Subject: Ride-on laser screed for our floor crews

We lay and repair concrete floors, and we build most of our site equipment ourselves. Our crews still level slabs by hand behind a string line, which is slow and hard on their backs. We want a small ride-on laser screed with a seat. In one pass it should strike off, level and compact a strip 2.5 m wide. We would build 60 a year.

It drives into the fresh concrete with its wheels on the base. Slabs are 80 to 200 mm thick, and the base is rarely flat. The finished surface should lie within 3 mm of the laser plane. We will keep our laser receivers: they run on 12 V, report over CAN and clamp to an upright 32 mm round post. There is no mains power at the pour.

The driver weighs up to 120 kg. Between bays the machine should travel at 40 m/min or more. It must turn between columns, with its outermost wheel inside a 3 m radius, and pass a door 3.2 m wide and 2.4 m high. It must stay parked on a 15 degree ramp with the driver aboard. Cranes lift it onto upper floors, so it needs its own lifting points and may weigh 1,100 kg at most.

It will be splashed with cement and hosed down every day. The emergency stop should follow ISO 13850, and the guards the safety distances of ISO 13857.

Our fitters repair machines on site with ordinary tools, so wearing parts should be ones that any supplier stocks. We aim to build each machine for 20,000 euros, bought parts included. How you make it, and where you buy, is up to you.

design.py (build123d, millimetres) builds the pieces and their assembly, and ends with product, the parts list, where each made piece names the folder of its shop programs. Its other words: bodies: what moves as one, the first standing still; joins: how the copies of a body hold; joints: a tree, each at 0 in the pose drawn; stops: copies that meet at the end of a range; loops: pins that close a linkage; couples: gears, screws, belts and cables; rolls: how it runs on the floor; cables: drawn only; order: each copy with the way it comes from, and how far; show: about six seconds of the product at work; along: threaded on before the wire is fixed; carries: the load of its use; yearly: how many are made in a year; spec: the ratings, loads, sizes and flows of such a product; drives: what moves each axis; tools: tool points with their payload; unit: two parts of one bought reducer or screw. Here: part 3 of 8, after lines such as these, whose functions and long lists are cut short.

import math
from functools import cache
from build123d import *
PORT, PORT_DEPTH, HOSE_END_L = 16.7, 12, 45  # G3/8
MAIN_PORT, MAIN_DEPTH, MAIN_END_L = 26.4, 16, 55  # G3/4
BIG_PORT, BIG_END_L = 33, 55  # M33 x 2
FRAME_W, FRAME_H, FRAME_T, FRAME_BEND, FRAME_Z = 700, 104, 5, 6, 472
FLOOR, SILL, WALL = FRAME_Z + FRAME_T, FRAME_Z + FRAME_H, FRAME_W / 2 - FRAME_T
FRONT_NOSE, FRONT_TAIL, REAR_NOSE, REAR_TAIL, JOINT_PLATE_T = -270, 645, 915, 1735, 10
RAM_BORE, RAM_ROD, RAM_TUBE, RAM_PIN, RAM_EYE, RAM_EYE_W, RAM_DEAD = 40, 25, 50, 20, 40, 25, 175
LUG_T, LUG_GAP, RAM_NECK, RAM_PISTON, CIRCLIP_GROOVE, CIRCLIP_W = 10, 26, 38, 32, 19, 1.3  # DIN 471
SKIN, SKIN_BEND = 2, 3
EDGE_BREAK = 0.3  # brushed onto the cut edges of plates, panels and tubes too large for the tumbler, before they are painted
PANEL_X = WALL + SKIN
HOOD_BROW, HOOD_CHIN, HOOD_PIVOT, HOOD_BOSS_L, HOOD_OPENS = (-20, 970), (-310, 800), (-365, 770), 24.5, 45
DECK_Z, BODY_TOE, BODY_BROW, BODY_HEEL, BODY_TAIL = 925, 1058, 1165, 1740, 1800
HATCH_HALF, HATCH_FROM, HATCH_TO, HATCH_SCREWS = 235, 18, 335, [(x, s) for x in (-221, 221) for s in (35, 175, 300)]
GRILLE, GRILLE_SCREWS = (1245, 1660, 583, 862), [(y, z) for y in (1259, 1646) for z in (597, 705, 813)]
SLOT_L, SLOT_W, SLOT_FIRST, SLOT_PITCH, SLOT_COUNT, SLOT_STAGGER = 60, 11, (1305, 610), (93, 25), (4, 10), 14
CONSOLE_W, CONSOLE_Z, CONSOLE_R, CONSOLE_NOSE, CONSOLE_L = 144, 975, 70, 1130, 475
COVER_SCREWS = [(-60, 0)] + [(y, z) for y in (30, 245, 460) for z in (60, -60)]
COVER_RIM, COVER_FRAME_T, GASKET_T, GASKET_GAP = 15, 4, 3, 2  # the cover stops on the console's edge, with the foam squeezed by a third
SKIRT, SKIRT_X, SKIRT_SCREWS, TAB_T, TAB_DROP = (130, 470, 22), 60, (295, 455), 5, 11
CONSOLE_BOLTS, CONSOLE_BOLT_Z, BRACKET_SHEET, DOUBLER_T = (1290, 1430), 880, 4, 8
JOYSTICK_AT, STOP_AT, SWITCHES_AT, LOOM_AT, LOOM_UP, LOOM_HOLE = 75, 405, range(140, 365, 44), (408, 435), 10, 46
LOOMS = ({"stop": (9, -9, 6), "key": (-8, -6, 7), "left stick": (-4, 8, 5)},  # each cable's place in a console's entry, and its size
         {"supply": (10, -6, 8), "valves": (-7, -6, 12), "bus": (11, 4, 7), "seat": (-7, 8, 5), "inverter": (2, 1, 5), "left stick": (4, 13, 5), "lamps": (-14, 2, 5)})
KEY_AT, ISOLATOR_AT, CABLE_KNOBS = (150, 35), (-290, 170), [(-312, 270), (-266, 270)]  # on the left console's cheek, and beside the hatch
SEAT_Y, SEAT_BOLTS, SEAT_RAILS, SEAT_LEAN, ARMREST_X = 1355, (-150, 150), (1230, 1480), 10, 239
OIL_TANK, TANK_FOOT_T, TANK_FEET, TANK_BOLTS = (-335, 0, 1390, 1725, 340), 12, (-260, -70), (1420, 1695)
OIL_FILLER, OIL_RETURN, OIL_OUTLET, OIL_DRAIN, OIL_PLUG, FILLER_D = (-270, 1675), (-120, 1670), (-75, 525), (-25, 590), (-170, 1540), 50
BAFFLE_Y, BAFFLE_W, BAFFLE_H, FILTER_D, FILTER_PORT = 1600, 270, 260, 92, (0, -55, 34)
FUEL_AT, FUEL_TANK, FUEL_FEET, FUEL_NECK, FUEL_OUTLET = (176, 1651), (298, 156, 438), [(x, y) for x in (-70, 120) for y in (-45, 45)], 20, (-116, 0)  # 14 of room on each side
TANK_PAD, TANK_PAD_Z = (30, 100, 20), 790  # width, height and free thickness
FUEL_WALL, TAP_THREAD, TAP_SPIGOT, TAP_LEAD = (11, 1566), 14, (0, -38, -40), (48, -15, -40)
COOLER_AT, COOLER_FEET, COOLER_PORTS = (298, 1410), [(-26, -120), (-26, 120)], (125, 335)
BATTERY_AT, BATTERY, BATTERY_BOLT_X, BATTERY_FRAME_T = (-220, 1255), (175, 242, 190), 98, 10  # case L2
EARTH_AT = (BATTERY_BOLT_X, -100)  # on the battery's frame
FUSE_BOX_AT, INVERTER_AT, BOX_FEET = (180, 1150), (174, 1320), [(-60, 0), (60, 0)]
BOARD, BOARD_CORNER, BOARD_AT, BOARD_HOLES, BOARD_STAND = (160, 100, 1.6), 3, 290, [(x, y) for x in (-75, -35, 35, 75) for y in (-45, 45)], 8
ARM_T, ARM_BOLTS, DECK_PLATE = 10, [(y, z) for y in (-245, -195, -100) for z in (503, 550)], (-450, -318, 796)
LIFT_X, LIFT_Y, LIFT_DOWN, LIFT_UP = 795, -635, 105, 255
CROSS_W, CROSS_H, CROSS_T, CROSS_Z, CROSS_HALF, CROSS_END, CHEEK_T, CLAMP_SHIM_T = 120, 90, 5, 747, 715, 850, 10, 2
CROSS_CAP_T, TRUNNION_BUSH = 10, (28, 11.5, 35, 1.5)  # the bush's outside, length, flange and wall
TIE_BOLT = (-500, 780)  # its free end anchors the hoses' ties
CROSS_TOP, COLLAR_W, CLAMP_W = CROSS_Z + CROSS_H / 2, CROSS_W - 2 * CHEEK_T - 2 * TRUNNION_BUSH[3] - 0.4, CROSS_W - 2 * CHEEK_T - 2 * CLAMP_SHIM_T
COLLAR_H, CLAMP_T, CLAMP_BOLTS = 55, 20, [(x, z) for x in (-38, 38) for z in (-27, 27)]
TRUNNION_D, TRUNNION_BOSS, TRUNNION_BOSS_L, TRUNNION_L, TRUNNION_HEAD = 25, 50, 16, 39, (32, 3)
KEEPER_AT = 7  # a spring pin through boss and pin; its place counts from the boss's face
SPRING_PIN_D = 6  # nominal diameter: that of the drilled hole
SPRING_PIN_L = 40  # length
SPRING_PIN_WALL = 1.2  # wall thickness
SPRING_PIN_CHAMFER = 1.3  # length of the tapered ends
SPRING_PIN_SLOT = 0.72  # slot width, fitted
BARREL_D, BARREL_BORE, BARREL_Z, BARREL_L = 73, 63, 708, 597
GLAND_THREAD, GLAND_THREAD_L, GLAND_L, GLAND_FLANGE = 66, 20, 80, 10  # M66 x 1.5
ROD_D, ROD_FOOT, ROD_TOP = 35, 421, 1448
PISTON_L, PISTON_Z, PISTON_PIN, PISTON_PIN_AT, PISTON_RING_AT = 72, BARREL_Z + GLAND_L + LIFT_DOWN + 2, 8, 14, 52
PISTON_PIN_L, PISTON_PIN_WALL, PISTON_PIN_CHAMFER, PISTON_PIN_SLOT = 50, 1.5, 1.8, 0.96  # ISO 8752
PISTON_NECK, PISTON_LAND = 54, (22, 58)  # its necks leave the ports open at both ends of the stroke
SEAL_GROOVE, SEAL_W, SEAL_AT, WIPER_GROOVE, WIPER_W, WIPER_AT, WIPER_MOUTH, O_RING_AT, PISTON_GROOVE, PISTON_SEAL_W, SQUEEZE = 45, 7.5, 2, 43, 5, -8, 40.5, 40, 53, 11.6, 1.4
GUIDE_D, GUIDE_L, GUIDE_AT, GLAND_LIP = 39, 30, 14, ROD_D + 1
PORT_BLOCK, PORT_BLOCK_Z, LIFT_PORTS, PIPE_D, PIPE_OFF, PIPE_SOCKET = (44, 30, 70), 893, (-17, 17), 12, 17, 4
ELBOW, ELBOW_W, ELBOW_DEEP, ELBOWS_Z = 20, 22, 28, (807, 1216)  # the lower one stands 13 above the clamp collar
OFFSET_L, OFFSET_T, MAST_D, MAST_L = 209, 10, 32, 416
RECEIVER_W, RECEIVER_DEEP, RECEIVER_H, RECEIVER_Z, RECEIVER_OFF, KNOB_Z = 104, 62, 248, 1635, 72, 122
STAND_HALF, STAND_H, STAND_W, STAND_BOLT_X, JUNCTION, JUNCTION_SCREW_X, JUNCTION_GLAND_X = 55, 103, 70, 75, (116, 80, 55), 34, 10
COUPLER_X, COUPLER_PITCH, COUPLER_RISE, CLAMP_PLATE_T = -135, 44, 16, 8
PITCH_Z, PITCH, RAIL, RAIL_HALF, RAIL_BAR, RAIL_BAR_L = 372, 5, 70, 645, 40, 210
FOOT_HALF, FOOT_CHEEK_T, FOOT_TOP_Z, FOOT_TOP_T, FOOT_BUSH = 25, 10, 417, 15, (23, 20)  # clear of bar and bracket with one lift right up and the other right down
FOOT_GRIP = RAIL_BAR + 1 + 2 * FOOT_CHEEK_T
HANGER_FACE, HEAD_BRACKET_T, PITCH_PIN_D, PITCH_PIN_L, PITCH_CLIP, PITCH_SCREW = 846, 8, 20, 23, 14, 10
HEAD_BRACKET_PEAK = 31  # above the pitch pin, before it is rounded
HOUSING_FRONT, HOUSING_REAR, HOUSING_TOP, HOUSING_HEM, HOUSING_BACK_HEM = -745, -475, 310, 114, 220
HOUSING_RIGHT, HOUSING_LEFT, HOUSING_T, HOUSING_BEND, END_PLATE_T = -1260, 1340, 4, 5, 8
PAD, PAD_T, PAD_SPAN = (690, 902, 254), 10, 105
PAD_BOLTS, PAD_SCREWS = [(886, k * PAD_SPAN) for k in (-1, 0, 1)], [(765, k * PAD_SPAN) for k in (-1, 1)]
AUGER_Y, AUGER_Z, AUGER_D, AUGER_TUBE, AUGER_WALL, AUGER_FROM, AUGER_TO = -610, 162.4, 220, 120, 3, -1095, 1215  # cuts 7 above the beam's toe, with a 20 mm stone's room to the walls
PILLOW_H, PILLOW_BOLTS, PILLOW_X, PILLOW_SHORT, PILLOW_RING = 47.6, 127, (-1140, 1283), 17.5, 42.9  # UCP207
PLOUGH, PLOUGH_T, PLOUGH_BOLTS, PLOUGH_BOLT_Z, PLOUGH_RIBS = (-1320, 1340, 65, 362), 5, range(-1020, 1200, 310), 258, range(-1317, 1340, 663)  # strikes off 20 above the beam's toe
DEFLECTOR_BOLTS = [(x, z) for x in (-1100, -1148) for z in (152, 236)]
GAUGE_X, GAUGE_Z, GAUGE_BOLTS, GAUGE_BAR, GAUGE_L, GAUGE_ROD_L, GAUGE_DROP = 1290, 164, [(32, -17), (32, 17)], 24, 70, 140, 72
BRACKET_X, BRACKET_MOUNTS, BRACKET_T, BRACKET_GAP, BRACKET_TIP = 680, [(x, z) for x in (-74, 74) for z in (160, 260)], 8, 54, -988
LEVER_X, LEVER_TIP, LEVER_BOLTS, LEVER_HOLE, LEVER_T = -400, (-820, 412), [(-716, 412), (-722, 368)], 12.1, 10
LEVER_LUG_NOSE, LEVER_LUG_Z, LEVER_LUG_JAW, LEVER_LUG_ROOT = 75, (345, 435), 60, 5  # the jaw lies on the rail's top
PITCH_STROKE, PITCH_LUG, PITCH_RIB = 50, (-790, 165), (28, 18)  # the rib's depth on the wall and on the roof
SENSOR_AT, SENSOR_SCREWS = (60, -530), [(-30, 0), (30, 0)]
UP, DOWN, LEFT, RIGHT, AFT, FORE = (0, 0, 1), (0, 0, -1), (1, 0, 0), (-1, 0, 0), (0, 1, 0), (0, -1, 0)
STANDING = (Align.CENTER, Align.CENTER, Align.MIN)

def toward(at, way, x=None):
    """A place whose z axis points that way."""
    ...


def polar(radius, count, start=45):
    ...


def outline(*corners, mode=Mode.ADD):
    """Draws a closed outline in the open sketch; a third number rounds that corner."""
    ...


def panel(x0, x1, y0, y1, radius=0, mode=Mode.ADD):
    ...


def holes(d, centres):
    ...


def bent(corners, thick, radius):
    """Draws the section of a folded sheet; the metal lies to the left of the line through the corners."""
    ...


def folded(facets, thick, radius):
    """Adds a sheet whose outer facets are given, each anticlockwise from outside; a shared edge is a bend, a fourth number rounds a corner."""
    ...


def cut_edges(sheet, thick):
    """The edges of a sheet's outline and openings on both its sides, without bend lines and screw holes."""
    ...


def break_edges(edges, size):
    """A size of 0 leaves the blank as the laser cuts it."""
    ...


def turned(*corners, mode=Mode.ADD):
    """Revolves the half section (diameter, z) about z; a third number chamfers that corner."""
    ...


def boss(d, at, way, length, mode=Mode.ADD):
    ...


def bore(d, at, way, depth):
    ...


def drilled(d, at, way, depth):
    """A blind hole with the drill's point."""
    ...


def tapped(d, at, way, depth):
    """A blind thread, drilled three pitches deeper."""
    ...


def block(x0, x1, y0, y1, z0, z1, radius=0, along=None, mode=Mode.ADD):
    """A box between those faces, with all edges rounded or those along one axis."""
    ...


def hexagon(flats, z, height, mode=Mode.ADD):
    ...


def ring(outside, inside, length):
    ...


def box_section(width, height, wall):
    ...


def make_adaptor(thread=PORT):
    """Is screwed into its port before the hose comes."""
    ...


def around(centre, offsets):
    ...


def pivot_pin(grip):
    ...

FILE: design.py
@cache
def make_grille(edge_break=EDGE_BREAK):
    with BuildPart() as sheet:
        with BuildSketch():
            panel(*GRILLE, 6)
            with Locations(*[(SLOT_FIRST[0] + i * SLOT_PITCH[0] + (j + 1) % 2 * SLOT_STAGGER, SLOT_FIRST[1] + j * SLOT_PITCH[1]) for i in range(SLOT_COUNT[0]) for j in range(SLOT_COUNT[1])]):
                SlotOverall(SLOT_L, SLOT_W, mode=Mode.SUBTRACT)
            holes(5.5, GRILLE_SCREWS)
        extrude(amount=SKIN)
        break_edges(cut_edges(sheet, SKIN), edge_break)
    return sheet.part


@cache
def make_hatch(edge_break=EDGE_BREAK):
    with BuildPart() as sheet:
        with BuildSketch():
            panel(-HATCH_HALF, HATCH_HALF, HATCH_FROM, HATCH_TO, 6)
            holes(5.5, HATCH_SCREWS)
        extrude(amount=SKIN)
        break_edges(cut_edges(sheet, SKIN), edge_break)
    return sheet.part


@cache
def make_seat_rail():
    with BuildPart() as rail:
        with BuildSketch(Plane.YZ):
            bent([(30, -25), (30, 0), (-30, 0), (-30, -25)], 3, 3)
        extrude(amount=WALL - 0.5, both=True)
        for x in SEAT_BOLTS:
            bore(9, (x, 0, 0), DOWN, 3)
    return rail.part


@cache
def make_console_doubler():
    with BuildPart() as doubler:
        with BuildSketch():
            panel(SEAT_RAILS[0] + 31, SEAT_RAILS[1] - 31, GRILLE[3] - 5, DECK_Z - SKIN, 4)
            holes(8, [(y, CONSOLE_BOLT_Z) for y in CONSOLE_BOLTS])
        extrude(amount=DOUBLER_T)
    return doubler.part


def console_outline(inset=0, short=0):
    r = CONSOLE_R - inset
    Circle(r)
    panel(0, CONSOLE_L - short, -r, r)


@cache
def console_wrap(top_holes):
    """Top, round nose and bottom; the origin lies on the nose's axis, midway between the cheeks."""
    with BuildPart() as wrap:
        with BuildSketch(Plane.YZ):
            console_outline()
            with BuildSketch(mode=Mode.SUBTRACT):
                console_outline(SKIN)
        extrude(amount=CONSOLE_W / 2, both=True)
        for d, y in top_holes:
            bore(d, (0, y, CONSOLE_R), DOWN, SKIN)
        for y in CONSOLE_BOLTS:
            bore(9, (0, y - CONSOLE_NOSE, -CONSOLE_R), UP, SKIN)
    return wrap.part


def make_left_console():
    return console_wrap(((30.5, JOYSTICK_AT), (22.5, STOP_AT)))


def make_right_console():
    return console_wrap(((30.5, JOYSTICK_AT), *((12.5, y) for y in SWITCHES_AT)))


@cache
def console_cheek(*drillings, edge_break):
    with BuildPart() as cheek:
        with BuildSketch():
            console_outline()
            for d, centres in drillings:
                holes(d, centres)
        extrude(amount=SKIN)
        break_edges(cut_edges(cheek, SKIN), edge_break)
    return cheek.part


@cache
def make_grommet(hole=LOOM_HOLE):
    lip, way = hole + 4, hole - 8
    with BuildPart() as grommet:
        turned((way, -3, 1), (lip, -3, 2), (lip, 0), (hole, 0), (hole, SKIN), (lip, SKIN), (lip, SKIN + 3, 2), (way, SKIN + 3, 1))
    return grommet.part


@cache
def cable_entry(k):  # split, so that the plugs stay on their cables; an insert grips each cable
    with BuildPart() as entry:
        add(make_grommet())
        boss(LOOM_HOLE - 4, (0, 0, -3), UP, SKIN + 6)
        for along, across, d in LOOMS[k].values():
            bore(d, (along, across, -3), UP, SKIN + 6)
    return entry.part


def make_left_cable_entry():
    return cable_entry(0)


def make_right_cable_entry():
    return cable_entry(1)


def make_left_console_cheek(edge_break=EDGE_BREAK):
    return console_cheek((LOOM_HOLE, ((LOOM_AT[0], LOOM_UP),)), (22.5, (KEY_AT,)), edge_break=edge_break)


def make_right_console_cheek(edge_break=EDGE_BREAK):
    return console_cheek((LOOM_HOLE, ((LOOM_AT[1], LOOM_UP),)), (4.2, tuple(around((BOARD_AT, 0), BOARD_HOLES))), edge_break=edge_break)


def make_console_cover(edge_break=EDGE_BREAK):
    return console_cheek((5.5, tuple(COVER_SCREWS)), edge_break=edge_break)


@cache
def cover_rim(inset, d, thick):
    with BuildPart() as rim:
        with BuildSketch():
            console_outline(inset)
            with BuildSketch(mode=Mode.SUBTRACT):
                console_outline(SKIN + COVER_RIM, COVER_RIM)
            holes(d, COVER_SCREWS)
        extrude(amount=thick)
    return rim.part


def make_console_frame():
    return cover_rim(SKIN + 0.2, 5, COVER_FRAME_T)


def make_console_gasket():  # drawn at its free thickness
    return cover_rim(SKIN + 0.2, 5.5, GASKET_T)


@cache
def make_console_skirt(edge_break=EDGE_BREAK):
    start, end, depth = SKIRT
    with BuildPart() as skirt:
        with BuildSketch():
            panel(start, end, -CONSOLE_R - depth, -CONSOLE_R - 0.5, 3)
            holes(5.5, SKIRT_POINTS)
        extrude(amount=SKIN)
        break_edges(cut_edges(skirt, SKIN), edge_break)
    return skirt.part


SKIRT_POINTS = [(y, -CONSOLE_R - TAB_DROP) for y in SKIRT_SCREWS]


@cache
def make_console_end():
    with BuildPart() as end:
        with BuildSketch():
            Rectangle(CONSOLE_W + 2 * SKIN, 2 * CONSOLE_R)
        extrude(amount=SKIN)
    return end.part


@cache
def make_console_tab():
    with BuildPart() as tab:
        with BuildSketch():
            outline((-9, -9, 4), (9, -9, 4), (9, TAB_DROP), (-9, TAB_DROP))
            holes(5, [(0, 0)])
        extrude(amount=TAB_T)
    return tab.part


@cache
def make_console_bracket():
    with BuildPart() as bracket:
        with BuildSketch(Plane.XZ):
            bent([(100, 0), (0, 0), (0, -40)], BRACKET_SHEET, 5)
        extrude(amount=105, both=True)
        for y in CONSOLE_BOLTS:
            y -= sum(CONSOLE_BOLTS) / 2
            bore(9, (CONSOLE_X - PANEL_X, y, 0), DOWN, BRACKET_SHEET)
            bore(9, (0, y, CONSOLE_BOLT_Z - CONSOLE_Z + CONSOLE_R), LEFT, BRACKET_SHEET)
    return bracket.part


CONSOLE_X = PANEL_X + SKIN + CONSOLE_W / 2


@cache
def make_joystick():
    with BuildPart() as stick:
        turned((0, -45), (28, -45), (28, -12), (30, -12), (30, 0), (42, 0), (42, 4), (34, 8), (38, 12), (32, 16), (31, 22), (27, 58, 4), (0, 60))
    return stick.part


@cache
def make_switch():
    with BuildPart() as switch:
        turned((0, -28), (11, -28), (11, -10), (12, -10), (12, 0), (26, 0), (26, 5, 1.5), (12, 7), (9, 16, 2), (0, 17))
    return switch.part


@cache
def make_stop_body():
    with BuildPart() as body:
        turned((0, -45), (20, -45), (20, -13), (22, -13), (22, 0), (30, 0), (30, 13, 1), (0, 13))
    return body.part


@cache
def make_stop_head():
    with BuildPart() as head:
        turned((0, 13), (28, 13), (36, 28), (58, 34), (60, 42, 2), (0, 46))
    return head.part


@cache
def make_key_switch():
    with BuildPart() as switch:
        turned((0, -45), (20, -45), (20, -13), (22, -13), (22, 0), (30, 0), (30, 5, 1.5), (0, 5))
        block(-11, 11, -2, 2, 5, 30, 1.5, Axis.Y)  # the key
    return switch.part


@cache
def make_isolator():
    with BuildPart() as isolator:
        turned((0, -36), (46, -36, 3), (46, -SKIN), (22, -SKIN), (22, 14, 1), (0, 14))
        block(-10, 10, -3, 3, 14, 42, 2, Axis.Y)  # the key
        for x in (-12, 12):
            boss(10, (x, 0, -36), DOWN, 12)
    return isolator.part

@cache
def make_cable_knob():
    with BuildPart() as knob:
        turned((0, -35), (9, -35), (9, -14), (12, -14), (12, 0), (20, 0), (20, 4), (9, 4), (9, 16), (30, 20), (30, 32, 3), (0, 32))
    return knob.part


@cache
def make_controller_board():
    with BuildPart() as board:
        with BuildSketch():
            RectangleRounded(BOARD[0], BOARD[1], BOARD_CORNER)
            holes(3.2, BOARD_HOLES)
        extrude(amount=BOARD[2])
    return board.part


SEAT_BACK = Pos(0, 150, 104) * Rot(-SEAT_LEAN, 0, 0)  # the foot of the backrest's face, from the middle of the seat's underside


@cache
def make_seat_frame():
    with BuildPart() as frame:
        block(-185, 185, -150, 200, 0, 22, 25, Axis.Z)
        for x in (-215, 207):
            with BuildSketch(Plane.YZ.offset(x)):
                outline((90, 10), (230, 10, 20), (250, 215, 15), (205, 215, 15), (165, 110), (110, 95, 30))
            extrude(amount=8)
        block(-215, 215, 100, 200, 10, 22)
        for x in SEAT_BOLTS:
            for y in SEAT_RAILS:
                bore(8, (x, y - SEAT_Y, 0), UP, 16)
    return frame.part


@cache
def make_seat_cushion():
    with BuildPart() as cushion:
        with BuildSketch(Plane.XY.offset(22)):
            outline((-212, -185, 75), (212, -185, 75), (204, 190, 30), (-204, 190, 30))
        extrude(amount=64)
        fillet(cushion.edges().group_by(Axis.Z)[-1], 26)
        fillet(cushion.edges().group_by(Axis.Z)[0], 12)
        with BuildSketch(Plane.XZ.offset(200)):
            outline((-175, 100), (-115, 72, 60), (115, 72, 60), (175, 100))
        extrude(amount=-400, mode=Mode.SUBTRACT)  # the dish between the bolsters
        for y in (-70, 40):
            bore(7, (-110, y, 72), LEFT, 220)  # seams
        add(make_seat_frame(), mode=Mode.SUBTRACT)
    return cushion.part


@cache
def make_seat_back():
    with BuildPart() as back:
        with BuildSketch(Plane.XZ):
            outline((-207, 0, 35), (207, 0, 35), (207, 170, 300), (168, 350, 60), (-168, 350, 60), (-207, 170, 300))
        extrude(amount=-75)
        fillet(back.edges().group_by(Axis.Y)[0] + back.edges().group_by(Axis.Y)[-1], 24)
        block(-125, 125, -5, 10, 12, 275, 14, Axis.Y, Mode.SUBTRACT)
        for z in (18, 104, 190):
            block(-117, 117, -2, 30, z, z + 78, 10)  # quilted panels
    return back.part


@cache
def make_armrest():
    with BuildPart() as rest:
        with BuildSketch(Plane.YZ):
            outline((-5, 212, 8), (90, 188, 40), (245, 192, 14), (245, 244, 14), (-5, 240, 12))
        extrude(amount=24, both=True)
        fillet(rest.edges().group_by(Axis.X)[0] + rest.edges().group_by(Axis.X)[-1], 6)
    return rest.part


# Tanks and electrics in the rear body
TANK_Z = FLOOR + TANK_FOOT_T
TANK_TOP, FILLER_TOP = TANK_Z + OIL_TANK[4], DECK_Z + 25


@cache
def make_oil_tank():
    """Bottom and right wall; with the lid and the corner, three angles make the box."""
    x0, x1, y0, y1, height = OIL_TANK
    with BuildPart() as tank:
        with BuildSketch(Plane.XZ.offset(-y0)):
            bent([(x0, height), (x0, 0), (x1, 0)], SKIN, SKIN_BEND)
        extrude(amount=y0 - y1)
        bore(PORT + 3.3, (*OIL_PLUG, 0), UP, SKIN)
    return tank.part


@cache
def make_tank_corner():
    x0, x1, y0, y1, height = OIL_TANK
    with BuildPart() as walls:
        with BuildSketch(Plane.XY.offset(SKIN)):
            bent([(x1, y0 + SKIN), (x1, y1), (x0 + SKIN, y1)], SKIN, SKIN_BEND)
        extrude(amount=height - 2 * SKIN)
        fillet([walls.edges().sort_by_distance(at)[0] for at in ((x0, y1 - SKIN / 2, 0), (x1 - SKIN / 2, y0, height))], SKIN_BEND + 0.2)
    return walls.part


@cache
def make_oil_tank_lid():
    x0, x1, y0, y1, height = OIL_TANK
    with BuildPart() as lid:
        with BuildSketch(Plane.YZ.offset(x0 + SKIN)):
            bent([(y1, height), (y0, height), (y0, SKIN)], SKIN, SKIN_BEND)
        extrude(amount=x1 - x0 - SKIN)
        fillet(lid.edges().filter_by(Axis.Y).group_by(Axis.Z)[0].sort_by(Axis.X)[0], SKIN_BEND + 0.2)
        bore(FILLER_D - 8, (*OIL_FILLER, height), DOWN, SKIN)
        bore(BIG_PORT + 3, (*OIL_RETURN, height), DOWN, SKIN)
        for d, (x, z) in ((BIG_PORT + 3, OIL_OUTLET), (PORT + 3.3, OIL_DRAIN)):
            bore(d, (x, y0, z - TANK_Z), AFT, SKIN)
    return lid.part


@cache
def make_tank_baffle():  # the returning oil has to go round it, and sheds its air on the way
    right = OIL_TANK[1] - SKIN
    with BuildPart() as baffle:
        with BuildSketch():
            outline((right - BAFFLE_W, SKIN), (right, SKIN), (right, BAFFLE_H), (right - BAFFLE_W, BAFFLE_H, 10))
        extrude(amount=SKIN)
    return baffle.part


@cache
def make_tank_foot():
    with BuildPart() as foot:
        with BuildSketch():
            panel(-20, 20, OIL_TANK[2] + 8, OIL_TANK[3] - 8)
            holes(8, [(0, y) for y in TANK_BOLTS])
        extrude(amount=TANK_FOOT_T)
    return foot.part


@cache
def make_tank_boss():
    with BuildPart() as socket:
        turned((BIG_PORT, 0), (54, 0), (54, 18, 1), (BIG_PORT, 18))
    return socket.part


def make_drain_boss():
    return ring(32, PORT, 18)


@cache
def make_drain_plug():  # DIN 908
    with BuildPart() as plug:
        turned((0, -12), (PORT, -12, 1), (PORT, 0), (22, 0), (22, 3, 0.5), (0, 3))
        hexagon(8, -4.5, 7.5, Mode.SUBTRACT)
    return plug.part


def make_filler_neck():
    return ring(FILLER_D, FILLER_D - 8, FILLER_TOP - TANK_TOP)


@cache
def make_filler_cap():
    with BuildPart() as cap:
        turned((0, 0), (FILLER_D, 0), (FILLER_D, -18), (66, -18), (66, 10, 4), (0, 12))
    return cap.part


@cache
def make_dipstick_cap():
    with BuildPart() as cap:
        add(make_filler_cap())
        boss(6, (0, 0, 0), DOWN, 240)
    return cap.part


@cache
def make_suction_strainer():
    with BuildPart() as strainer:
        add(make_adaptor(BIG_PORT))
        turned((BIG_PORT / 2, -11), (29, -11), (29, -130), (0, -130), (0, -128), (26, -128), (26, -14), (BIG_PORT / 2, -14))
    return strainer.part


@cache
def make_return_filter():
    """Its lid stands above the deck, and its down pipe ends under the oil."""
    with BuildPart() as case:
        turned((25, -270), (28, -270), (28, -14), (BIG_PORT, -14), (BIG_PORT, 0), (50, 0), (50, 8), (FILTER_D, 12), (FILTER_D, 100, 8), (0, 100), (0, 40), (25, 40))
        hexagon(32, 100, 12)
        boss(40, (0, -20, FILTER_PORT[2]), FORE, -FILTER_PORT[1] - 20)
        bore(MAIN_PORT, FILTER_PORT, AFT, MAIN_DEPTH)
    return case.part


@cache
def make_fuel_tank():
    x, y, height = FUEL_TANK[0] / 2, FUEL_TANK[1] / 2, FUEL_TANK[2]
    with BuildPart() as tank:
        block(-x, x, -y, y, 0, height, 22)
        boss(FILLER_D, (0, FUEL_NECK, height - 5), UP, FILLER_TOP - FLOOR - height + 5)
        block(4 - x, x - 4, 4 - y, y - 4, 20, height - 4, 18, mode=Mode.SUBTRACT)
        bore(FILLER_D - 6, (0, FUEL_NECK, height - 15), UP, 150)
        bore(TAP_THREAD, (*FUEL_OUTLET, 0), UP, 22)
        for foot in FUEL_FEET:
            bore(8, (*foot, 0), UP, 14)
    return tank.part


@cache
def make_tank_pad():  # a pair of them holds the petrol tank's top off the steel
    width, height, thick = TANK_PAD
    with BuildPart() as pad:
        Box(width, height, thick, align=STANDING)
    return pad.part


@cache
def make_fuel_tap():
    with BuildPart() as tap:
        turned((0, 11), (TAP_THREAD, 11, 1), (TAP_THREAD, 0), (20, 0), (20, -52, 2), (0, -52))
        hexagon(22, -20, 12)
        boss(7, TAP_SPIGOT, AFT, -TAP_SPIGOT[1])
        boss(30, (0, 0, TAP_LEAD[2]), LEFT, TAP_LEAD[0] + 10)  # the solenoid
    return tap.part


@cache
def make_fuel_wall():  # parts the petrol tank from the electrics and the cooler
    x, y = FUEL_WALL
    with BuildPart() as wall:
        with BuildSketch():
            bent([(x, REAR_TAIL), (x, y), (WALL - 0.5, y)], SKIN, SKIN_BEND)
        extrude(amount=DECK_Z - SKIN - 3 - FLOOR)
        fillet(wall.edges().filter_by(Axis.Y).group_by(Axis.X)[-1].sort_by(Axis.Z)[0], FRAME_BEND)
    return wall.part


@cache
def make_oil_cooler():
    with BuildPart() as cooler:
        block(-22, 22, -150, 150, 0, 375, 5, Axis.Z)
        for z in range(110, 350, 16):
            block(16, 24, -115, 115, z, z + 9, mode=Mode.SUBTRACT)  # air ways
        block(-40, 0, -140, 140, 0, 20)  # foot
        boss(240, (-22, 0, 230), RIGHT, 18)  # fan
        for z in COOLER_PORTS:
            bore(MAIN_PORT, (0, -150, z), AFT, MAIN_DEPTH)
        for x, y in COOLER_FEET:
            bore(8, (x, y, 0), UP, 16)
    return cooler.part


BATTERY_POLES = [(-55, 85), (-55, -85)]  # plus, minus


@cache
def make_battery():
    width, length, height = BATTERY
    with BuildPart() as battery:
        block(-width / 2, width / 2, -length / 2, length / 2, 0, height, 6, Axis.Z)
        for x, y in BATTERY_POLES:
            block(x - 35, x + 25, y - 38, y + 38, height - 22, height, mode=Mode.SUBTRACT)
            boss(18, (x, y, height - 22), UP, 20)
    return battery.part


@cache
def make_battery_frame():
    width, length, _ = BATTERY
    with BuildPart() as frame:
        with BuildSketch():
            RectangleRounded(2 * BATTERY_BOLT_X + 22, length + 24, 5)
            RectangleRounded(width + 1, length + 1, 5, mode=Mode.SUBTRACT)
            holes(8, [*polar(BATTERY_BOLT_X, 2, 0), EARTH_AT])
        extrude(amount=BATTERY_FRAME_T)
    return frame.part


@cache
def make_battery_bar():
    with BuildPart() as bar:
        with BuildSketch():
            SlotCenterToCenter(2 * BATTERY_BOLT_X, 30)
            holes(9, polar(BATTERY_BOLT_X, 2, 0))
        extrude(amount=5)
    return bar.part


@cache
def make_earth_lug():
    with BuildPart() as lug:
        with BuildSketch():
            outline((-8, 8, 7), (8, 8, 7), (8, -16), (-8, -16))
            holes(8.4, [(0, 0)])
        extrude(amount=2)
        boss(9, (0, -13, 5), FORE, 17)
    return lug.part


FUSE_BOX_GLANDS, FUSE_BOX_OUTLETS = [(x, y) for y in (25, 0, -25) for x in (-60, -30, 0, 30)], (-60, 0, 60)  # in its lid, and in its rear wall


@cache
def make_fuse_box():
    with BuildPart() as box:
        block(-80, 80, -45, 45, 0, 70, 8, Axis.Z)
        for x, y in FUSE_BOX_GLANDS:
            boss(19, (x, y, 70), UP, 10)
        for x in FUSE_BOX_OUTLETS:
            boss(19, (x, 45, 35), AFT, 10)
        for x, y in BOX_FEET:
            bore(8, (x, y, 0), UP, 14)
    return box.part


@cache
def make_inverter():
    with BuildPart() as inverter:
        block(-80, 80, -55, 55, 0, 62, 4, Axis.X)
        for y in range(-44, 45, 11):
            block(-80, 80, y - 2, y + 2, 62, 74)  # fins
        boss(18, (-80, 25, 35), RIGHT, 10)
        boss(18, (0, -55, 35), FORE, 10)
        for x, y in BOX_FEET:
            bore(8, (x, y, 0), UP, 14)
    return inverter.part


# ---------------------------------------------------------------- carrier

@cache
def make_arm(edge_break=EDGE_BREAK):
    nose, back, low = LIFT_Y - CROSS_W / 2, LIFT_Y + CROSS_W / 2, CROSS_Z - CROSS_H / 2 - 0.2
    with BuildPart() as arm:
        with BuildSketch():
            outline((nose, CROSS_TOP + 0.2), (nose, 826, 22), (-560, 826, 30), (-480, DECK_PLATE[2], 30), (DECK_PLATE[1], DECK_PLATE[2], 8), (-270, 700, 40), (-75, SILL + 8, 20), (-75, FRAME_Z + 6, 12),
                    (-290, FRAME_Z + 6, 30), (-440, 642, 60), (-540, 672, 60), (nose, 672, 14), (nose, low), (back, low, 4), (back, CROSS_TOP + 0.2, 4))
            holes(13, ARM_BOLTS)
            holes(12, [HOOD_PIVOT, TIE_BOLT])
        extrude(amount=ARM_T)
        break_edges(cut_edges(arm, ARM_T), edge_break)
    return arm.part


@cache
def make_lifting_eye():
    with BuildPart() as eye:
        with BuildSketch():
            outline((-26, 0), (26, 0), (14, 50), (-14, 50))
            with Locations((0, 62)):
                Circle(24)
                Circle(14, mode=Mode.SUBTRACT)
        extrude(amount=ARM_T)
    return eye.part


@cache
def make_carrier_deck(edge_break=EDGE_BREAK):
    nose, tail, top = DECK_PLATE
    with BuildPart() as deck:
        with BuildSketch(Plane.YZ):
            bent([(tail - 8, top), (nose, top), (nose, top - 30)], 3, 3)
        extrude(amount=FRAME_W / 2, both=True)
        break_edges(cut_edges(deck, 3), edge_break)
    return deck.part


@cache
def make_cross_beam():
    with BuildPart() as beam:
        with BuildSketch(Plane.YZ):
            box_section(CROSS_W, CROSS_H, CROSS_T)
        extrude(amount=CROSS_HALF - CROSS_CAP_T, both=True)
        for d, x in ((5, -STAND_BOLT_X), (5, STAND_BOLT_X), (10, COUPLER_X), (24, 60 - CROSS_HALF), (24, CROSS_HALF - 60)):
            bore(d, (x, 0, CROSS_H / 2), DOWN, CROSS_T)
        mouths = [wire.edge() for wire in beam.faces().sort_by(Axis.Z)[-1].inner_wires() if wire.edge().radius > 3]  # all but the two M5 holes
        chamfer([*beam.faces().filter_by(Axis.X).edges(), *mouths], EDGE_BREAK)
    return beam.part


@cache
def make_cross_beam_cap():  # carries the cheeks, and keeps the tube square under the twist of the plough's drag
    with BuildPart() as cap:
        with BuildSketch():
            Rectangle(CROSS_W, CROSS_H)
            holes(10, [(0, CROSS_T + 5 - CROSS_H / 2)])  # drain
        extrude(amount=CROSS_CAP_T)
    return cap.part


@cache
def cheek(d, centres):
    """The origin lies on the lift's axis."""
    with BuildPart() as plate:
        with BuildSketch():
            outline((CROSS_HALF - LIFT_X, -CROSS_H / 2), (CROSS_END - LIFT_X, -CROSS_H / 2, 4), (CROSS_END - LIFT_X, CROSS_H / 2, 4), (CROSS_HALF - LIFT_X, CROSS_H / 2))
            holes(d, centres)
        extrude(amount=CHEEK_T)
    return plate.part


def make_trunnion_cheek():
    return cheek(TRUNNION_D, ((0, 0),))


def make_clamp_cheek():
    return cheek(11, tuple(CLAMP_BOLTS))


@cache
def make_trunnion_boss():
    with BuildPart() as bush:
        turned((TRUNNION_D, 0, 0.5), (TRUNNION_BOSS, 0), (TRUNNION_BOSS, TRUNNION_BOSS_L, 1.5), (TRUNNION_D, TRUNNION_BOSS_L, 1))
        bore(SPRING_PIN_D, (-TRUNNION_BOSS / 2, 0, TRUNNION_BOSS_L - KEEPER_AT), LEFT, TRUNNION_BOSS)
    return bush.part


@cache
def make_trunnion_pin():  # pinned in its boss, so that it neither turns nor works out; it is levered out by its head
    shank, (head, height) = TRUNNION_D - 0.04, TRUNNION_HEAD
    with BuildPart() as pin:
        turned((0, -height), (head, -height, 1), (head, 0), (shank, 0), (shank, TRUNNION_L, 1), (0, TRUNNION_L))
        bore(SPRING_PIN_D, (-TRUNNION_D / 2, 0, KEEPER_AT), LEFT, TRUNNION_D)
    return pin.part


def make_spring_pin_pin(d=SPRING_PIN_D, length=SPRING_PIN_L, wall=SPRING_PIN_WALL, taper=SPRING_PIN_CHAMFER, slot=SPRING_PIN_SLOT):
    with BuildPart() as pin:
        with Locations((0, 0, -length / 2)):
            Cylinder(d / 2, length)
            chamfer(pin.edges().filter_by(GeomType.CIRCLE), taper, 0.5 * wall)
            Cylinder(d / 2 - wall, length, mode=Mode.SUBTRACT)
        with Locations((0, -d / 2, -length / 2)):
            Box(slot, d, length, mode=Mode.SUBTRACT)
    return pin.part


@cache
def make_trunnion_bush():  # wrapped, lined with PTFE; its flange takes the drag
    outside, length, flange, wall = TRUNNION_BUSH
    with BuildPart() as bush:
        turned((TRUNNION_D, wall, 0.6), (flange, wall), (flange, 0), (outside, 0), (outside, wall - length, 0.4), (TRUNNION_D, wall - length))
    return bush.part


@cache
def make_junction_stand():
    with BuildPart() as stand:
        with BuildSketch(Plane.XZ):
            foot = STAND_BOLT_X + 15
            bent([(foot, 3), (STAND_HALF, 3), (STAND_HALF, STAND_H), (-STAND_HALF, STAND_H), (-STAND_HALF, 3), (-foot, 3)], 3, 3)
        extrude(amount=STAND_W / 2, both=True)
        for x in (-1, 1):
            bore(5.5, (x * STAND_BOLT_X, 0, 0), UP, 3)
            bore(5.5, (x * JUNCTION_SCREW_X, 0, STAND_H), DOWN, 3)
        block(-JUNCTION_GLAND_X - 11, JUNCTION_GLAND_X + 11, -11, 11, STAND_H - 3, STAND_H, 10, Axis.Z, Mode.SUBTRACT)
    return stand.part


@cache
def make_junction_box():
    width, deep, high = JUNCTION
    with BuildPart() as box:
        block(-width / 2, width / 2, -deep / 2, deep / 2, 0, high, 7)
        block(-width / 2 - 1, width / 2 + 1, -deep / 2 - 1, deep / 2 + 1, high - 16, high - 12, 8, Axis.Z)  # the lid's rim
        for x in (-1, 1):
            for y in (-1, 1):
                boss(8, (x * (width / 2 - 12), y * (deep / 2 - 12), high), UP, 2)  # the lid's screws
            boss(26, (x * 34, -deep / 2, 24), FORE, 8)  # capped sockets
            boss(19, (x * 34, -deep / 2, 24), FORE, 24)
            boss(19, (x * width / 2, 0, 26), (x, 0, 0), 22)
            bore(5, (x * JUNCTION_SCREW_X, 0, 0), UP, 10)
            boss(17, (x * 25, deep / 2, 22), AFT, 14)
            boss(17, (x * JUNCTION_GLAND_X, 0, 0), DOWN, 18)
    return box.part


@cache
def make_coupler():
    with BuildPart() as coupler:
        turned((8, -60), (20, -60, 1), (20, -32), (27, -30), (27, -15), (22, -15), (22, 15), (27, 15), (27, 48), (20, 50), (20, 85, 1), (8, 85))
    return coupler.part


@cache
def make_coupler_clamp():  # half of a DIN 3015 twin clamp
    with BuildPart() as clamp:
        block(-38, 38, -15, 15, 0, COUPLER_RISE - 0.5, 4, Axis.Z)
        for x in (-1, 1):
            bore(22, (x * COUPLER_PITCH / 2, -15, COUPLER_RISE), AFT, 30)
        bore(9, (0, 0, 0), UP, 2 * COUPLER_RISE)
    return clamp.part


@cache
def make_clamp_plate():  # the clamp's weld plate
    with BuildPart() as plate:
        with BuildSketch():
            RectangleRounded(76, 30, 4)
            holes(8, [(0, 0)])
        extrude(amount=CLAMP_PLATE_T)
    return plate.part


# ---------------------------------------------------------------- lifts: the ports lie on the -x side

@cache
def make_barrel(inside=BARREL_BORE):  # honed to size after collar and pipes are welded on
    with BuildPart() as barrel:
        mouth = [(inside, GLAND_THREAD_L + 10), (GLAND_THREAD - 1.62, GLAND_THREAD_L + 6), (GLAND_THREAD, GLAND_THREAD_L + 6), (GLAND_THREAD, 0), (BARREL_D, 0)]
        turned(*mouth, *[(d, BARREL_L - z) for d, z in mouth[::-1]])
        for z in ELBOWS_Z:
            bore(8, (0, 0, z - BARREL_Z), RIGHT, BARREL_D)
    return barrel.part


@cache
def make_gland():  # the rod runs in a bush on the oil's side of the seal, and touches no iron
    pilot, relief = BARREL_BORE - 0.1, GUIDE_D + 1
    with BuildPart() as gland:
        turned((GLAND_LIP, WIPER_AT), (WIPER_MOUTH, WIPER_AT), (WIPER_MOUTH, -GLAND_FLANGE), (BARREL_D, -GLAND_FLANGE, 1), (BARREL_D, 0), (63.5, 0), (63.5, 3), (GLAND_THREAD, 3), (GLAND_THREAD, GLAND_THREAD_L), (pilot, GLAND_THREAD_L + 1.5),
               (pilot, GLAND_L, 1.5), (relief, GLAND_L, 1), (relief, GUIDE_AT + GUIDE_L + 1.5), (GUIDE_D, GUIDE_AT + GUIDE_L), (GUIDE_D, GUIDE_AT), (GLAND_LIP, GUIDE_AT))
        for outside, inside, z, width in ((pilot, 58.2, O_RING_AT - 2, 4), (SEAL_GROOVE, GLAND_LIP, SEAL_AT, SEAL_W), (WIPER_GROOVE, GLAND_LIP, WIPER_AT, WIPER_W)):
            turned((inside, z), (outside, z), (outside, z + width), (inside, z + width), mode=Mode.SUBTRACT)
        for x, y in polar(29, 2, 90):
            drilled(6, (x, y, -GLAND_FLANGE), UP, 6)  # for a pin spanner
    return gland.part


@cache
def make_guide_bush():  # wrapped, lined with PTFE
    way = ROD_D + 0.1
    with BuildPart() as bush:
        turned((way, 0, 0.4), (GUIDE_D, 0, 0.5), (GUIDE_D, GUIDE_L, 0.5), (way, GUIDE_L, 0.4))
    return bush.part


@cache
def make_o_ring(inside, cord):
    with BuildPart() as seal:
        Torus((inside + cord) / 2, cord / 2)
    return seal.part


@cache
def make_rod_seal():
    """A U-cup, with its lips flared as they are before fitting."""
    inner, outer, middle, height = ROD_D - SQUEEZE / 2, SEAL_GROOVE + SQUEEZE / 2, (ROD_D + SEAL_GROOVE) / 2, SEAL_W - 0.5
    with BuildPart() as seal:
        turned((ROD_D + 0.2, 0), (SEAL_GROOVE - 0.2, 0), (SEAL_GROOVE - 0.2, height / 3), (outer, height), (outer - 2.6, height), (middle + 1, height / 3),
               (middle - 1, height / 3), (inner + 2.6, height), (inner, height), (ROD_D + 0.2, height / 3))
    return seal.part


@cache
def make_wiper():
    """Snaps into its groove; the lip stands out of the gland."""
    seat, lip = WIPER_GROOVE + SQUEEZE / 2, ROD_D - SQUEEZE / 2
    with BuildPart() as wiper:
        turned((ROD_D + 1, 0), (seat, 0, 0.5), (seat, WIPER_W - 0.1, 0.5), (WIPER_MOUTH - 0.5, WIPER_W - 0.1), (ROD_D + 1.5, 8), (lip, 8), (ROD_D + 1, 4))
    return wiper.part


@cache
def make_piston_seal():  # a T section
    foot, crest, middle = PISTON_GROOVE + 6, BARREL_BORE + SQUEEZE, PISTON_SEAL_W / 2
    with BuildPart() as seal:
        turned((PISTON_GROOVE, 0), (foot, 0), (foot, middle - 2.5), (crest, middle - 2.5, 0.5), (crest, middle + 2.5, 0.5), (foot, middle + 2.5), (foot, PISTON_SEAL_W), (PISTON_GROOVE, PISTON_SEAL_W))
    return seal.part


@cache
def make_piston():
    land, middle, way, groove = BARREL_BORE - 0.3, sum(PISTON_LAND) / 2, ROD_D + 0.05, ROD_D + 4.8  # an O-ring 34.5 x 3 seals it on the rod, above the cross pin
    low, high = PISTON_LAND
    with BuildPart() as piston:
        turned((way, 0, 1), (PISTON_NECK, 0, 1), (PISTON_NECK, low), (land, low, 1), (land, middle - 6), (PISTON_GROOVE, middle - 6), (PISTON_GROOVE, middle + 6), (land, middle + 6),
               (land, high, 1), (PISTON_NECK, high), (PISTON_NECK, PISTON_L, 1), (way, PISTON_L, 1), (way, PISTON_RING_AT + 2), (groove, PISTON_RING_AT + 2), (groove, PISTON_RING_AT - 2), (way, PISTON_RING_AT - 2))
        bore(PISTON_PIN, (-BARREL_BORE / 2, 0, PISTON_PIN_AT), LEFT, BARREL_BORE)
    return piston.part


def make_piston_pin():  # grips its holes, so that it can't work out against the barrel; its slot lies in the line of the load
    return make_spring_pin_pin(PISTON_PIN, PISTON_PIN_L, PISTON_PIN_WALL, PISTON_PIN_CHAMFER, PISTON_PIN_SLOT)


ROD_L, ROD_PIN_AT = ROD_TOP - ROD_FOOT, PISTON_Z + PISTON_PIN_AT - ROD_FOOT


@cache
def make_lift_rod():  # one ground bar through both glands; its full section stands in the foot
    with BuildPart() as rod:
        turned((0, 0), (ROD_D, 0, 1.5), (ROD_D, ROD_L - 4), (ROD_D - 3, ROD_L), (0, ROD_L))  # the seals go on over the long lead-in
        tapped(16, (0, 0, ROD_L), DOWN, 28)
        bore(PISTON_PIN, (-ROD_D / 2, 0, ROD_PIN_AT), LEFT, ROD_D)
    return rod.part


@cache
def make_trunnion_collar():
    with BuildPart() as collar:
        with BuildSketch():
            panel(-48, 58, -COLLAR_W / 2, COLLAR_W / 2, 4)
            holes(BARREL_D + 0.2, [(0, 0)])
        extrude(amount=COLLAR_H / 2, both=True)
        bore(TRUNNION_BUSH[0], (0, -COLLAR_W / 2, 0), AFT, COLLAR_W)
        for s in (1, -1):
            with Locations(toward((0, s * COLLAR_W / 2, 0), (0, -s, 0))):
                Cone(TRUNNION_BUSH[0] / 2 + 1, TRUNNION_BUSH[0] / 2, 1, align=STANDING, mode=Mode.SUBTRACT)  # leads the bush in
    return collar.part


@cache
def make_clamp_collar():
    with BuildPart() as collar:
        with BuildSketch():
            RectangleRounded(104, CLAMP_W, 4)
            holes(BARREL_D + 0.3, [(0, 0)])
        extrude(amount=CLAMP_T / 2, both=True)
        for x, y in ((x, y) for x, z in CLAMP_BOLTS if z > 0 for y in (-1, 1)):
            tapped(10, (x, y * CLAMP_W / 2, 0), (0, -y, 0), 19)
    return collar.part


@cache
def make_clamp_shim():  # packs the collars to the fork as welded
    with BuildPart() as shim:
        with BuildSketch():
            RectangleRounded(104, CROSS_H - 10, 4)
            holes(12, CLAMP_BOLTS)
        extrude(amount=CLAMP_SHIM_T)
    return shim.part


@cache
def make_port_block():
    """The face that lies on the barrel is x = 0."""
    deep, width, high = PORT_BLOCK
    with BuildPart() as manifold:
        block(-deep, 0, -width / 2, width / 2, -high / 2, high / 2)
        for z in LIFT_PORTS:
            way = math.copysign(1, z)
            bore(PORT, (-deep, 0, z), LEFT, PORT_DEPTH + 1)
            drilled(15.25, (-deep, 0, z), LEFT, PORT_DEPTH + 5)
            drilled(10, (-deep, 0, z), LEFT, deep - PIPE_OFF + 5)
            bore(8, (-PIPE_OFF, 0, way * high / 2), (0, 0, -way), high / 2 - abs(z))
            drilled(PIPE_D + 0.2, (-PIPE_OFF, 0, way * high / 2), (0, 0, -way), PIPE_SOCKET)
    return manifold.part


@cache
def make_pipe_elbow():
    """Saddled to the barrel, and welded oil-tight all round before the collars go on."""
    with BuildPart() as elbow:
        with BuildSketch():
            panel(-ELBOW_DEEP, BARREL_D / 4, -ELBOW_W / 2, ELBOW_W / 2)
            holes(BARREL_D, [(BARREL_D / 2, 0)])
        extrude(amount=ELBOW / 2, both=True)
        drilled(10, (1, 0, 0), RIGHT, PIPE_OFF + 6)
        bore(8, (-PIPE_OFF, 0, ELBOW / 2), DOWN, ELBOW / 2)
        drilled(PIPE_D + 0.2, (-PIPE_OFF, 0, ELBOW / 2), DOWN, PIPE_SOCKET)
    return elbow.part


SHORT_PIPE_L, LONG_PIPE_L = (abs(z - PORT_BLOCK_Z) - (PORT_BLOCK[2] + ELBOW) / 2 + 2 * PIPE_SOCKET for z in ELBOWS_Z)


def make_short_pipe():
    return ring(PIPE_D, PIPE_D - 4, SHORT_PIPE_L)


def make_long_pipe():
    return ring(PIPE_D, PIPE_D - 4, LONG_PIPE_L)


@cache
def make_foot_top():
    with BuildPart() as top:
        with BuildSketch():
            RectangleRounded(2 * FOOT_HALF, FOOT_GRIP + 14, 3)
            holes(ROD_D + 0.3, [(0, 0)])  # the rod is welded in from both sides
        extrude(amount=FOOT_TOP_T)
    return top.part


@cache
def make_foot_cheek():
    with BuildPart() as plate:
        with BuildSketch():
            Circle(FOOT_HALF)
            panel(-FOOT_HALF, FOOT_HALF, 0, FOOT_TOP_Z - PITCH_Z)
            holes(RAM_PIN, [(0, 0)])
        extrude(amount=FOOT_CHEEK_T)
    return plate.part


def make_foot_pin():
    return pivot_pin(FOOT_GRIP)


@cache
def make_foot_bush():  # wrapped, lined with PTFE
    outside, length = FOOT_BUSH
    with BuildPart() as bush:
        turned((RAM_PIN, 0, 0.3), (outside, 0, 0.4), (outside, length, 0.4), (RAM_PIN, length, 0.3))
    return bush.part


@cache
def make_offset_plate():
    with BuildPart() as plate:
        with BuildSketch():
            panel(-25, OFFSET_L + 25, -25, 25, 14)
            holes(17, [(0, 0)])
            holes(8, [(OFFSET_L, 0)])  # drains the post
        extrude(amount=OFFSET_T)
    return plate.part


def make_mast():
    return ring(MAST_D, MAST_D - 5, MAST_L)


@cache
def make_mast_gusset():
    with BuildPart() as gusset:
        with BuildSketch():
            outline((0, 0), (0, 65), (-14, 65), (-70, 12), (-70, 0))
        extrude(amount=3, both=True)
    return gusset.part


@cache
def make_mast_plug():
    with BuildPart() as plug:
        turned((0, -12), (MAST_D - 4.2, -12, 1), (MAST_D - 4.2, 0), (MAST_D, 0), (MAST_D, 3, 1), (0, 3))
    return plug.part


def receiver_window():
    for x in (-1, 1):
        with Locations((x * (RECEIVER_W / 2 - 5), -RECEIVER_OFF, 0)):
            block(-11, 11, -27, 27, 42, RECEIVER_H - 32, 9, Axis.Z, Mode.SUBTRACT)


@cache
def make_receiver():
    """The origin lies on the post's axis, level with the receiver's foot."""
    half, y0, y1 = RECEIVER_W / 2, -RECEIVER_OFF - RECEIVER_DEEP / 2, -RECEIVER_OFF + RECEIVER_DEEP / 2
    with BuildPart() as case:
        block(3 - half, half - 3, y0 + 2, y1 - 2, 0, RECEIVER_H, 16, Axis.Z)
        fillet(case.edges().group_by(Axis.Z)[0] + case.edges().group_by(Axis.Z)[-1], 5)
        for z in (32, RECEIVER_H - 32):
            block(-half - 5, half + 5, y0 - 2, y1 + 2, z, z + 10, 20, Axis.Z)  # the end caps' rims
        receiver_window()
        with BuildSketch(Plane.XZ.offset(-y0 - 2)):  # the arched rib on its face
            with Locations((0, 36)):
                Circle(46)
                Circle(40, mode=Mode.SUBTRACT)
            panel(-34, 34, 42, 90, mode=Mode.INTERSECT)
        extrude(amount=2.5)
        block(-24, 24, y1 - 4, 26, KNOB_Z - 42, KNOB_Z + 42, 6, Axis.Z)  # clamp
        boss(42, (0, 26, KNOB_Z), AFT, 30)
        bore(MAST_D + 0.2, (0, 0, 0), UP, RECEIVER_H)
        bore(10, (0, 0, KNOB_Z), AFT, 56)
        bore(16, (0, -RECEIVER_OFF, 0), UP, 10)
    return case.part


@cache
def make_receiver_window():
    with BuildPart() as window:
        block(-11, 6, -27, 27, 42, RECEIVER_H - 32, 8, Axis.Z)
        block(-11, 11, -27, 27, 42, RECEIVER_H - 32, 9, Axis.Z, Mode.INTERSECT)
    return window.part


@cache
def make_receiver_plug():
    with BuildPart() as plug:
        turned((0, 9), (16, 9), (16, 0), (26, 0, 1), (26, -18, 1), (21, -18), (21, -26), (25, -26), (25, -46), (14, -56), (0, -56))
    return plug.part


@cache
def make_star_knob():
    with BuildPart() as knob:
        with BuildSketch(Plane.XY.offset(62)):
            Circle(29)
            holes(24, polar(32, 5))
        extrude(amount=14)
        turned((0, 0), (10, 0, 1), (10, 50), (19, 50), (24, 63), (0, 63))
    return knob.part


# ---------------------------------------------------------------- top rail and pitch linkage

@cache
def make_top_rail():
    with BuildPart() as rail:
        with BuildSketch(Plane.YZ):
            box_section(RAIL, RAIL, 4)
        extrude(amount=RAIL_HALF, both=True)
    return rail.part


@cache
def make_rail_cap():
    with BuildPart() as cap:
        with BuildSketch():
            RectangleRounded(RAIL, RAIL, 8)
            Rectangle(RAIL_BAR + 0.3, RAIL_BAR + 0.3, mode=Mode.SUBTRACT)
        extrude(amount=10)
    return cap.part


@cache
def make_rail_bar():
    """The origin lies where the roll and pitch axes cross."""
    end = HANGER_FACE - 0.5 - LIFT_X
    with BuildPart() as bar:
        block(end - RAIL_BAR_L, end, -RAIL_BAR / 2, RAIL_BAR / 2, -RAIL_BAR / 2, RAIL_BAR / 2)
        bore(FOOT_BUSH[0], (0, -RAIL_BAR / 2, 0), AFT, RAIL_BAR)
        drilled(PITCH_PIN_D, (end, 0, 0), RIGHT, 24)
        bore(6, (end - PITCH_SCREW, 0, 0), UP, RAIL_BAR / 2)
    return bar.part


@cache
def make_pitch_pin():
    with BuildPart() as pin:
        turned((0, -20), (PITCH_PIN_D + 0.05, -20, 1), (PITCH_PIN_D + 0.05, -2), (PITCH_PIN_D - 0.04, 0), (PITCH_PIN_D - 0.04, PITCH_PIN_L, 2), (0, PITCH_PIN_L))
        bore(4.5, (-15, 0, PITCH_CLIP), LEFT, 30)
    return pin.part

@cache
def make_head_bracket():
    """The origin lies on the pad, under the pitch pin, in the inner face."""
    rise, half = PITCH_Z - HOUSING_TOP - PAD_T, PAD[2] / 2
    y, foot = AUGER_Y - LIFT_Y, PAD[1] - 2 - HANGER_FACE
    with BuildPart() as bracket:
        folded([[(0, y - half, 0), (0, y - half, 48, 8), (0, -45, 52, 20), (0, 0, rise + HEAD_BRACKET_PEAK, 25), (0, 45, 52, 20), (0, y + half, 48, 8), (0, y + half, 0)],
                [(0, y - half, 0), (0, y + half, 0), (foot, y + half, 0, 6), (foot, y - half, 0, 6)]], HEAD_BRACKET_T, 10)
        bore(PITCH_PIN_D, (0, 0, rise), LEFT, HEAD_BRACKET_T)
        for x, along in PAD_BOLTS:
            bore(11, (x - HANGER_FACE, y + along, 0), UP, HEAD_BRACKET_T)
    return bracket.part


@cache
def make_right_head_bracket():
    with BuildPart() as bracket:
        add(make_head_bracket())
        mirror(about=Plane.YZ, mode=Mode.REPLACE)
    return bracket.part


@cache
def make_head_pad():
    with BuildPart() as pad:
        with BuildSketch():
            panel(PAD[0] - LIFT_X, PAD[1] - LIFT_X, -PAD[2] / 2, PAD[2] / 2, 5)
            holes(10, [(x - LIFT_X, y) for x, y in PAD_BOLTS])
            holes(11, [(x - LIFT_X, y) for x, y in PAD_SCREWS])
        extrude(amount=PAD_T)
    return pad.part


@cache
def make_lever_lug():
    """Hooks over the rail and is welded all round to its front and its top, so that the ram's moment doesn't bend the tube's wall."""
    face, top, (low, high) = LIFT_Y - RAIL / 2, PITCH_Z + RAIL / 2, LEVER_LUG_Z
    nose, tail = face - LEVER_LUG_NOSE, face + LEVER_LUG_JAW
    with BuildPart() as lug:
        with BuildSketch(Plane.YZ):
            outline((nose, low), (face, low), (face, top, LEVER_LUG_ROOT), (tail, top), (tail, high), (nose, high))
        extrude(amount=LUG_GAP / 2, both=True)
        for y, z in LEVER_BOLTS:
            bore(LEVER_HOLE, (-LUG_GAP / 2, y, z), LEFT, LUG_GAP)
    return lug.part


@cache
def make_lever():
    y, z = LEVER_TIP
    with BuildPart() as lever:
        with BuildSketch():
            outline((-688, 348, 8), (-688, 438, 8), (-745, 450, 60), (y - 30, z + 22, 24), (y - 30, z - 26, 24), (-770, 380, 20), (-745, 348, 10))
            holes(LEVER_HOLE, LEVER_BOLTS)
            holes(RAM_PIN, [LEVER_TIP])
        extrude(amount=LEVER_T)
    return lever.part


@cache
def make_pitch_lug(edge_break=EDGE_BREAK):
    """Runs on as a rib up the front wall and over the roof, so that the sheet isn't bent."""
    (y, z), (deep, high) = PITCH_LUG, PITCH_RIB
    root, roof, tail = HOUSING_FRONT - y, HOUSING_TOP - z, HOUSING_REAR - 4 - y
    with BuildPart() as lug:
        with BuildSketch():
            outline((root, -34), (root, roof, HOUSING_T + HOUSING_BEND), (tail, roof), (tail, roof + high, 6), (root - deep, roof + high, 20), (root - deep, 40, 20), (-24, 20, 18), (-24, -26, 18))
            holes(RAM_PIN, [(0, 0)])
        extrude(amount=LEVER_T)
        break_edges(cut_edges(lug, LEVER_T), edge_break)
    return lug.part


# ---------------------------------------------------------------- auger housing

BRACKET_PLACES = [(side_x * BRACKET_X + x, z) for side_x in (1, -1) for x, z in BRACKET_MOUNTS]
PILLOW_PLACES = [(x, AUGER_Y + y * PILLOW_BOLTS / 2) for x in PILLOW_X for y in (-1, 1)]


@cache
def make_housing(edge_break=EDGE_BREAK):
    with BuildPart() as housing:
        with BuildSketch(Plane.YZ.offset(HOUSING_RIGHT)):
            bent([(HOUSING_REAR, HOUSING_BACK_HEM), (HOUSING_REAR, HOUSING_TOP), (HOUSING_FRONT, HOUSING_TOP), (HOUSING_FRONT, HOUSING_HEM)], HOUSING_T, HOUSING_BEND)
        extrude(amount=HOUSING_LEFT - HOUSING_RIGHT)
        for d, places in ((11, BRACKET_PLACES), (9, DEFLECTOR_BOLTS), (6.6, around((GAUGE_X, GAUGE_Z), GAUGE_BOLTS))):
            for x, z in places:
                bore(d, (x, HOUSING_FRONT, z), AFT, HOUSING_T)
        for d, places in ((15, PILLOW_PLACES), (6.6, around(SENSOR_AT, SENSOR_SCREWS)), (12, [(s * x, AUGER_Y + y) for s in (1, -1) for x, y in PAD_BOLTS + PAD_SCREWS])):
            for x, y in places:
                bore(d, (x, y, HOUSING_TOP), DOWN, HOUSING_T)
        for x in PLOUGH_BOLTS:
            bore(11, (x, HOUSING_REAR, PLOUGH_BOLT_Z), FORE, HOUSING_T)
        break_edges(cut_edges(housing, HOUSING_T).filter_by_position(Axis.X, HOUSING_RIGHT + 1, HOUSING_LEFT + 1), edge_break)  # the right end is welded
    return housing.part
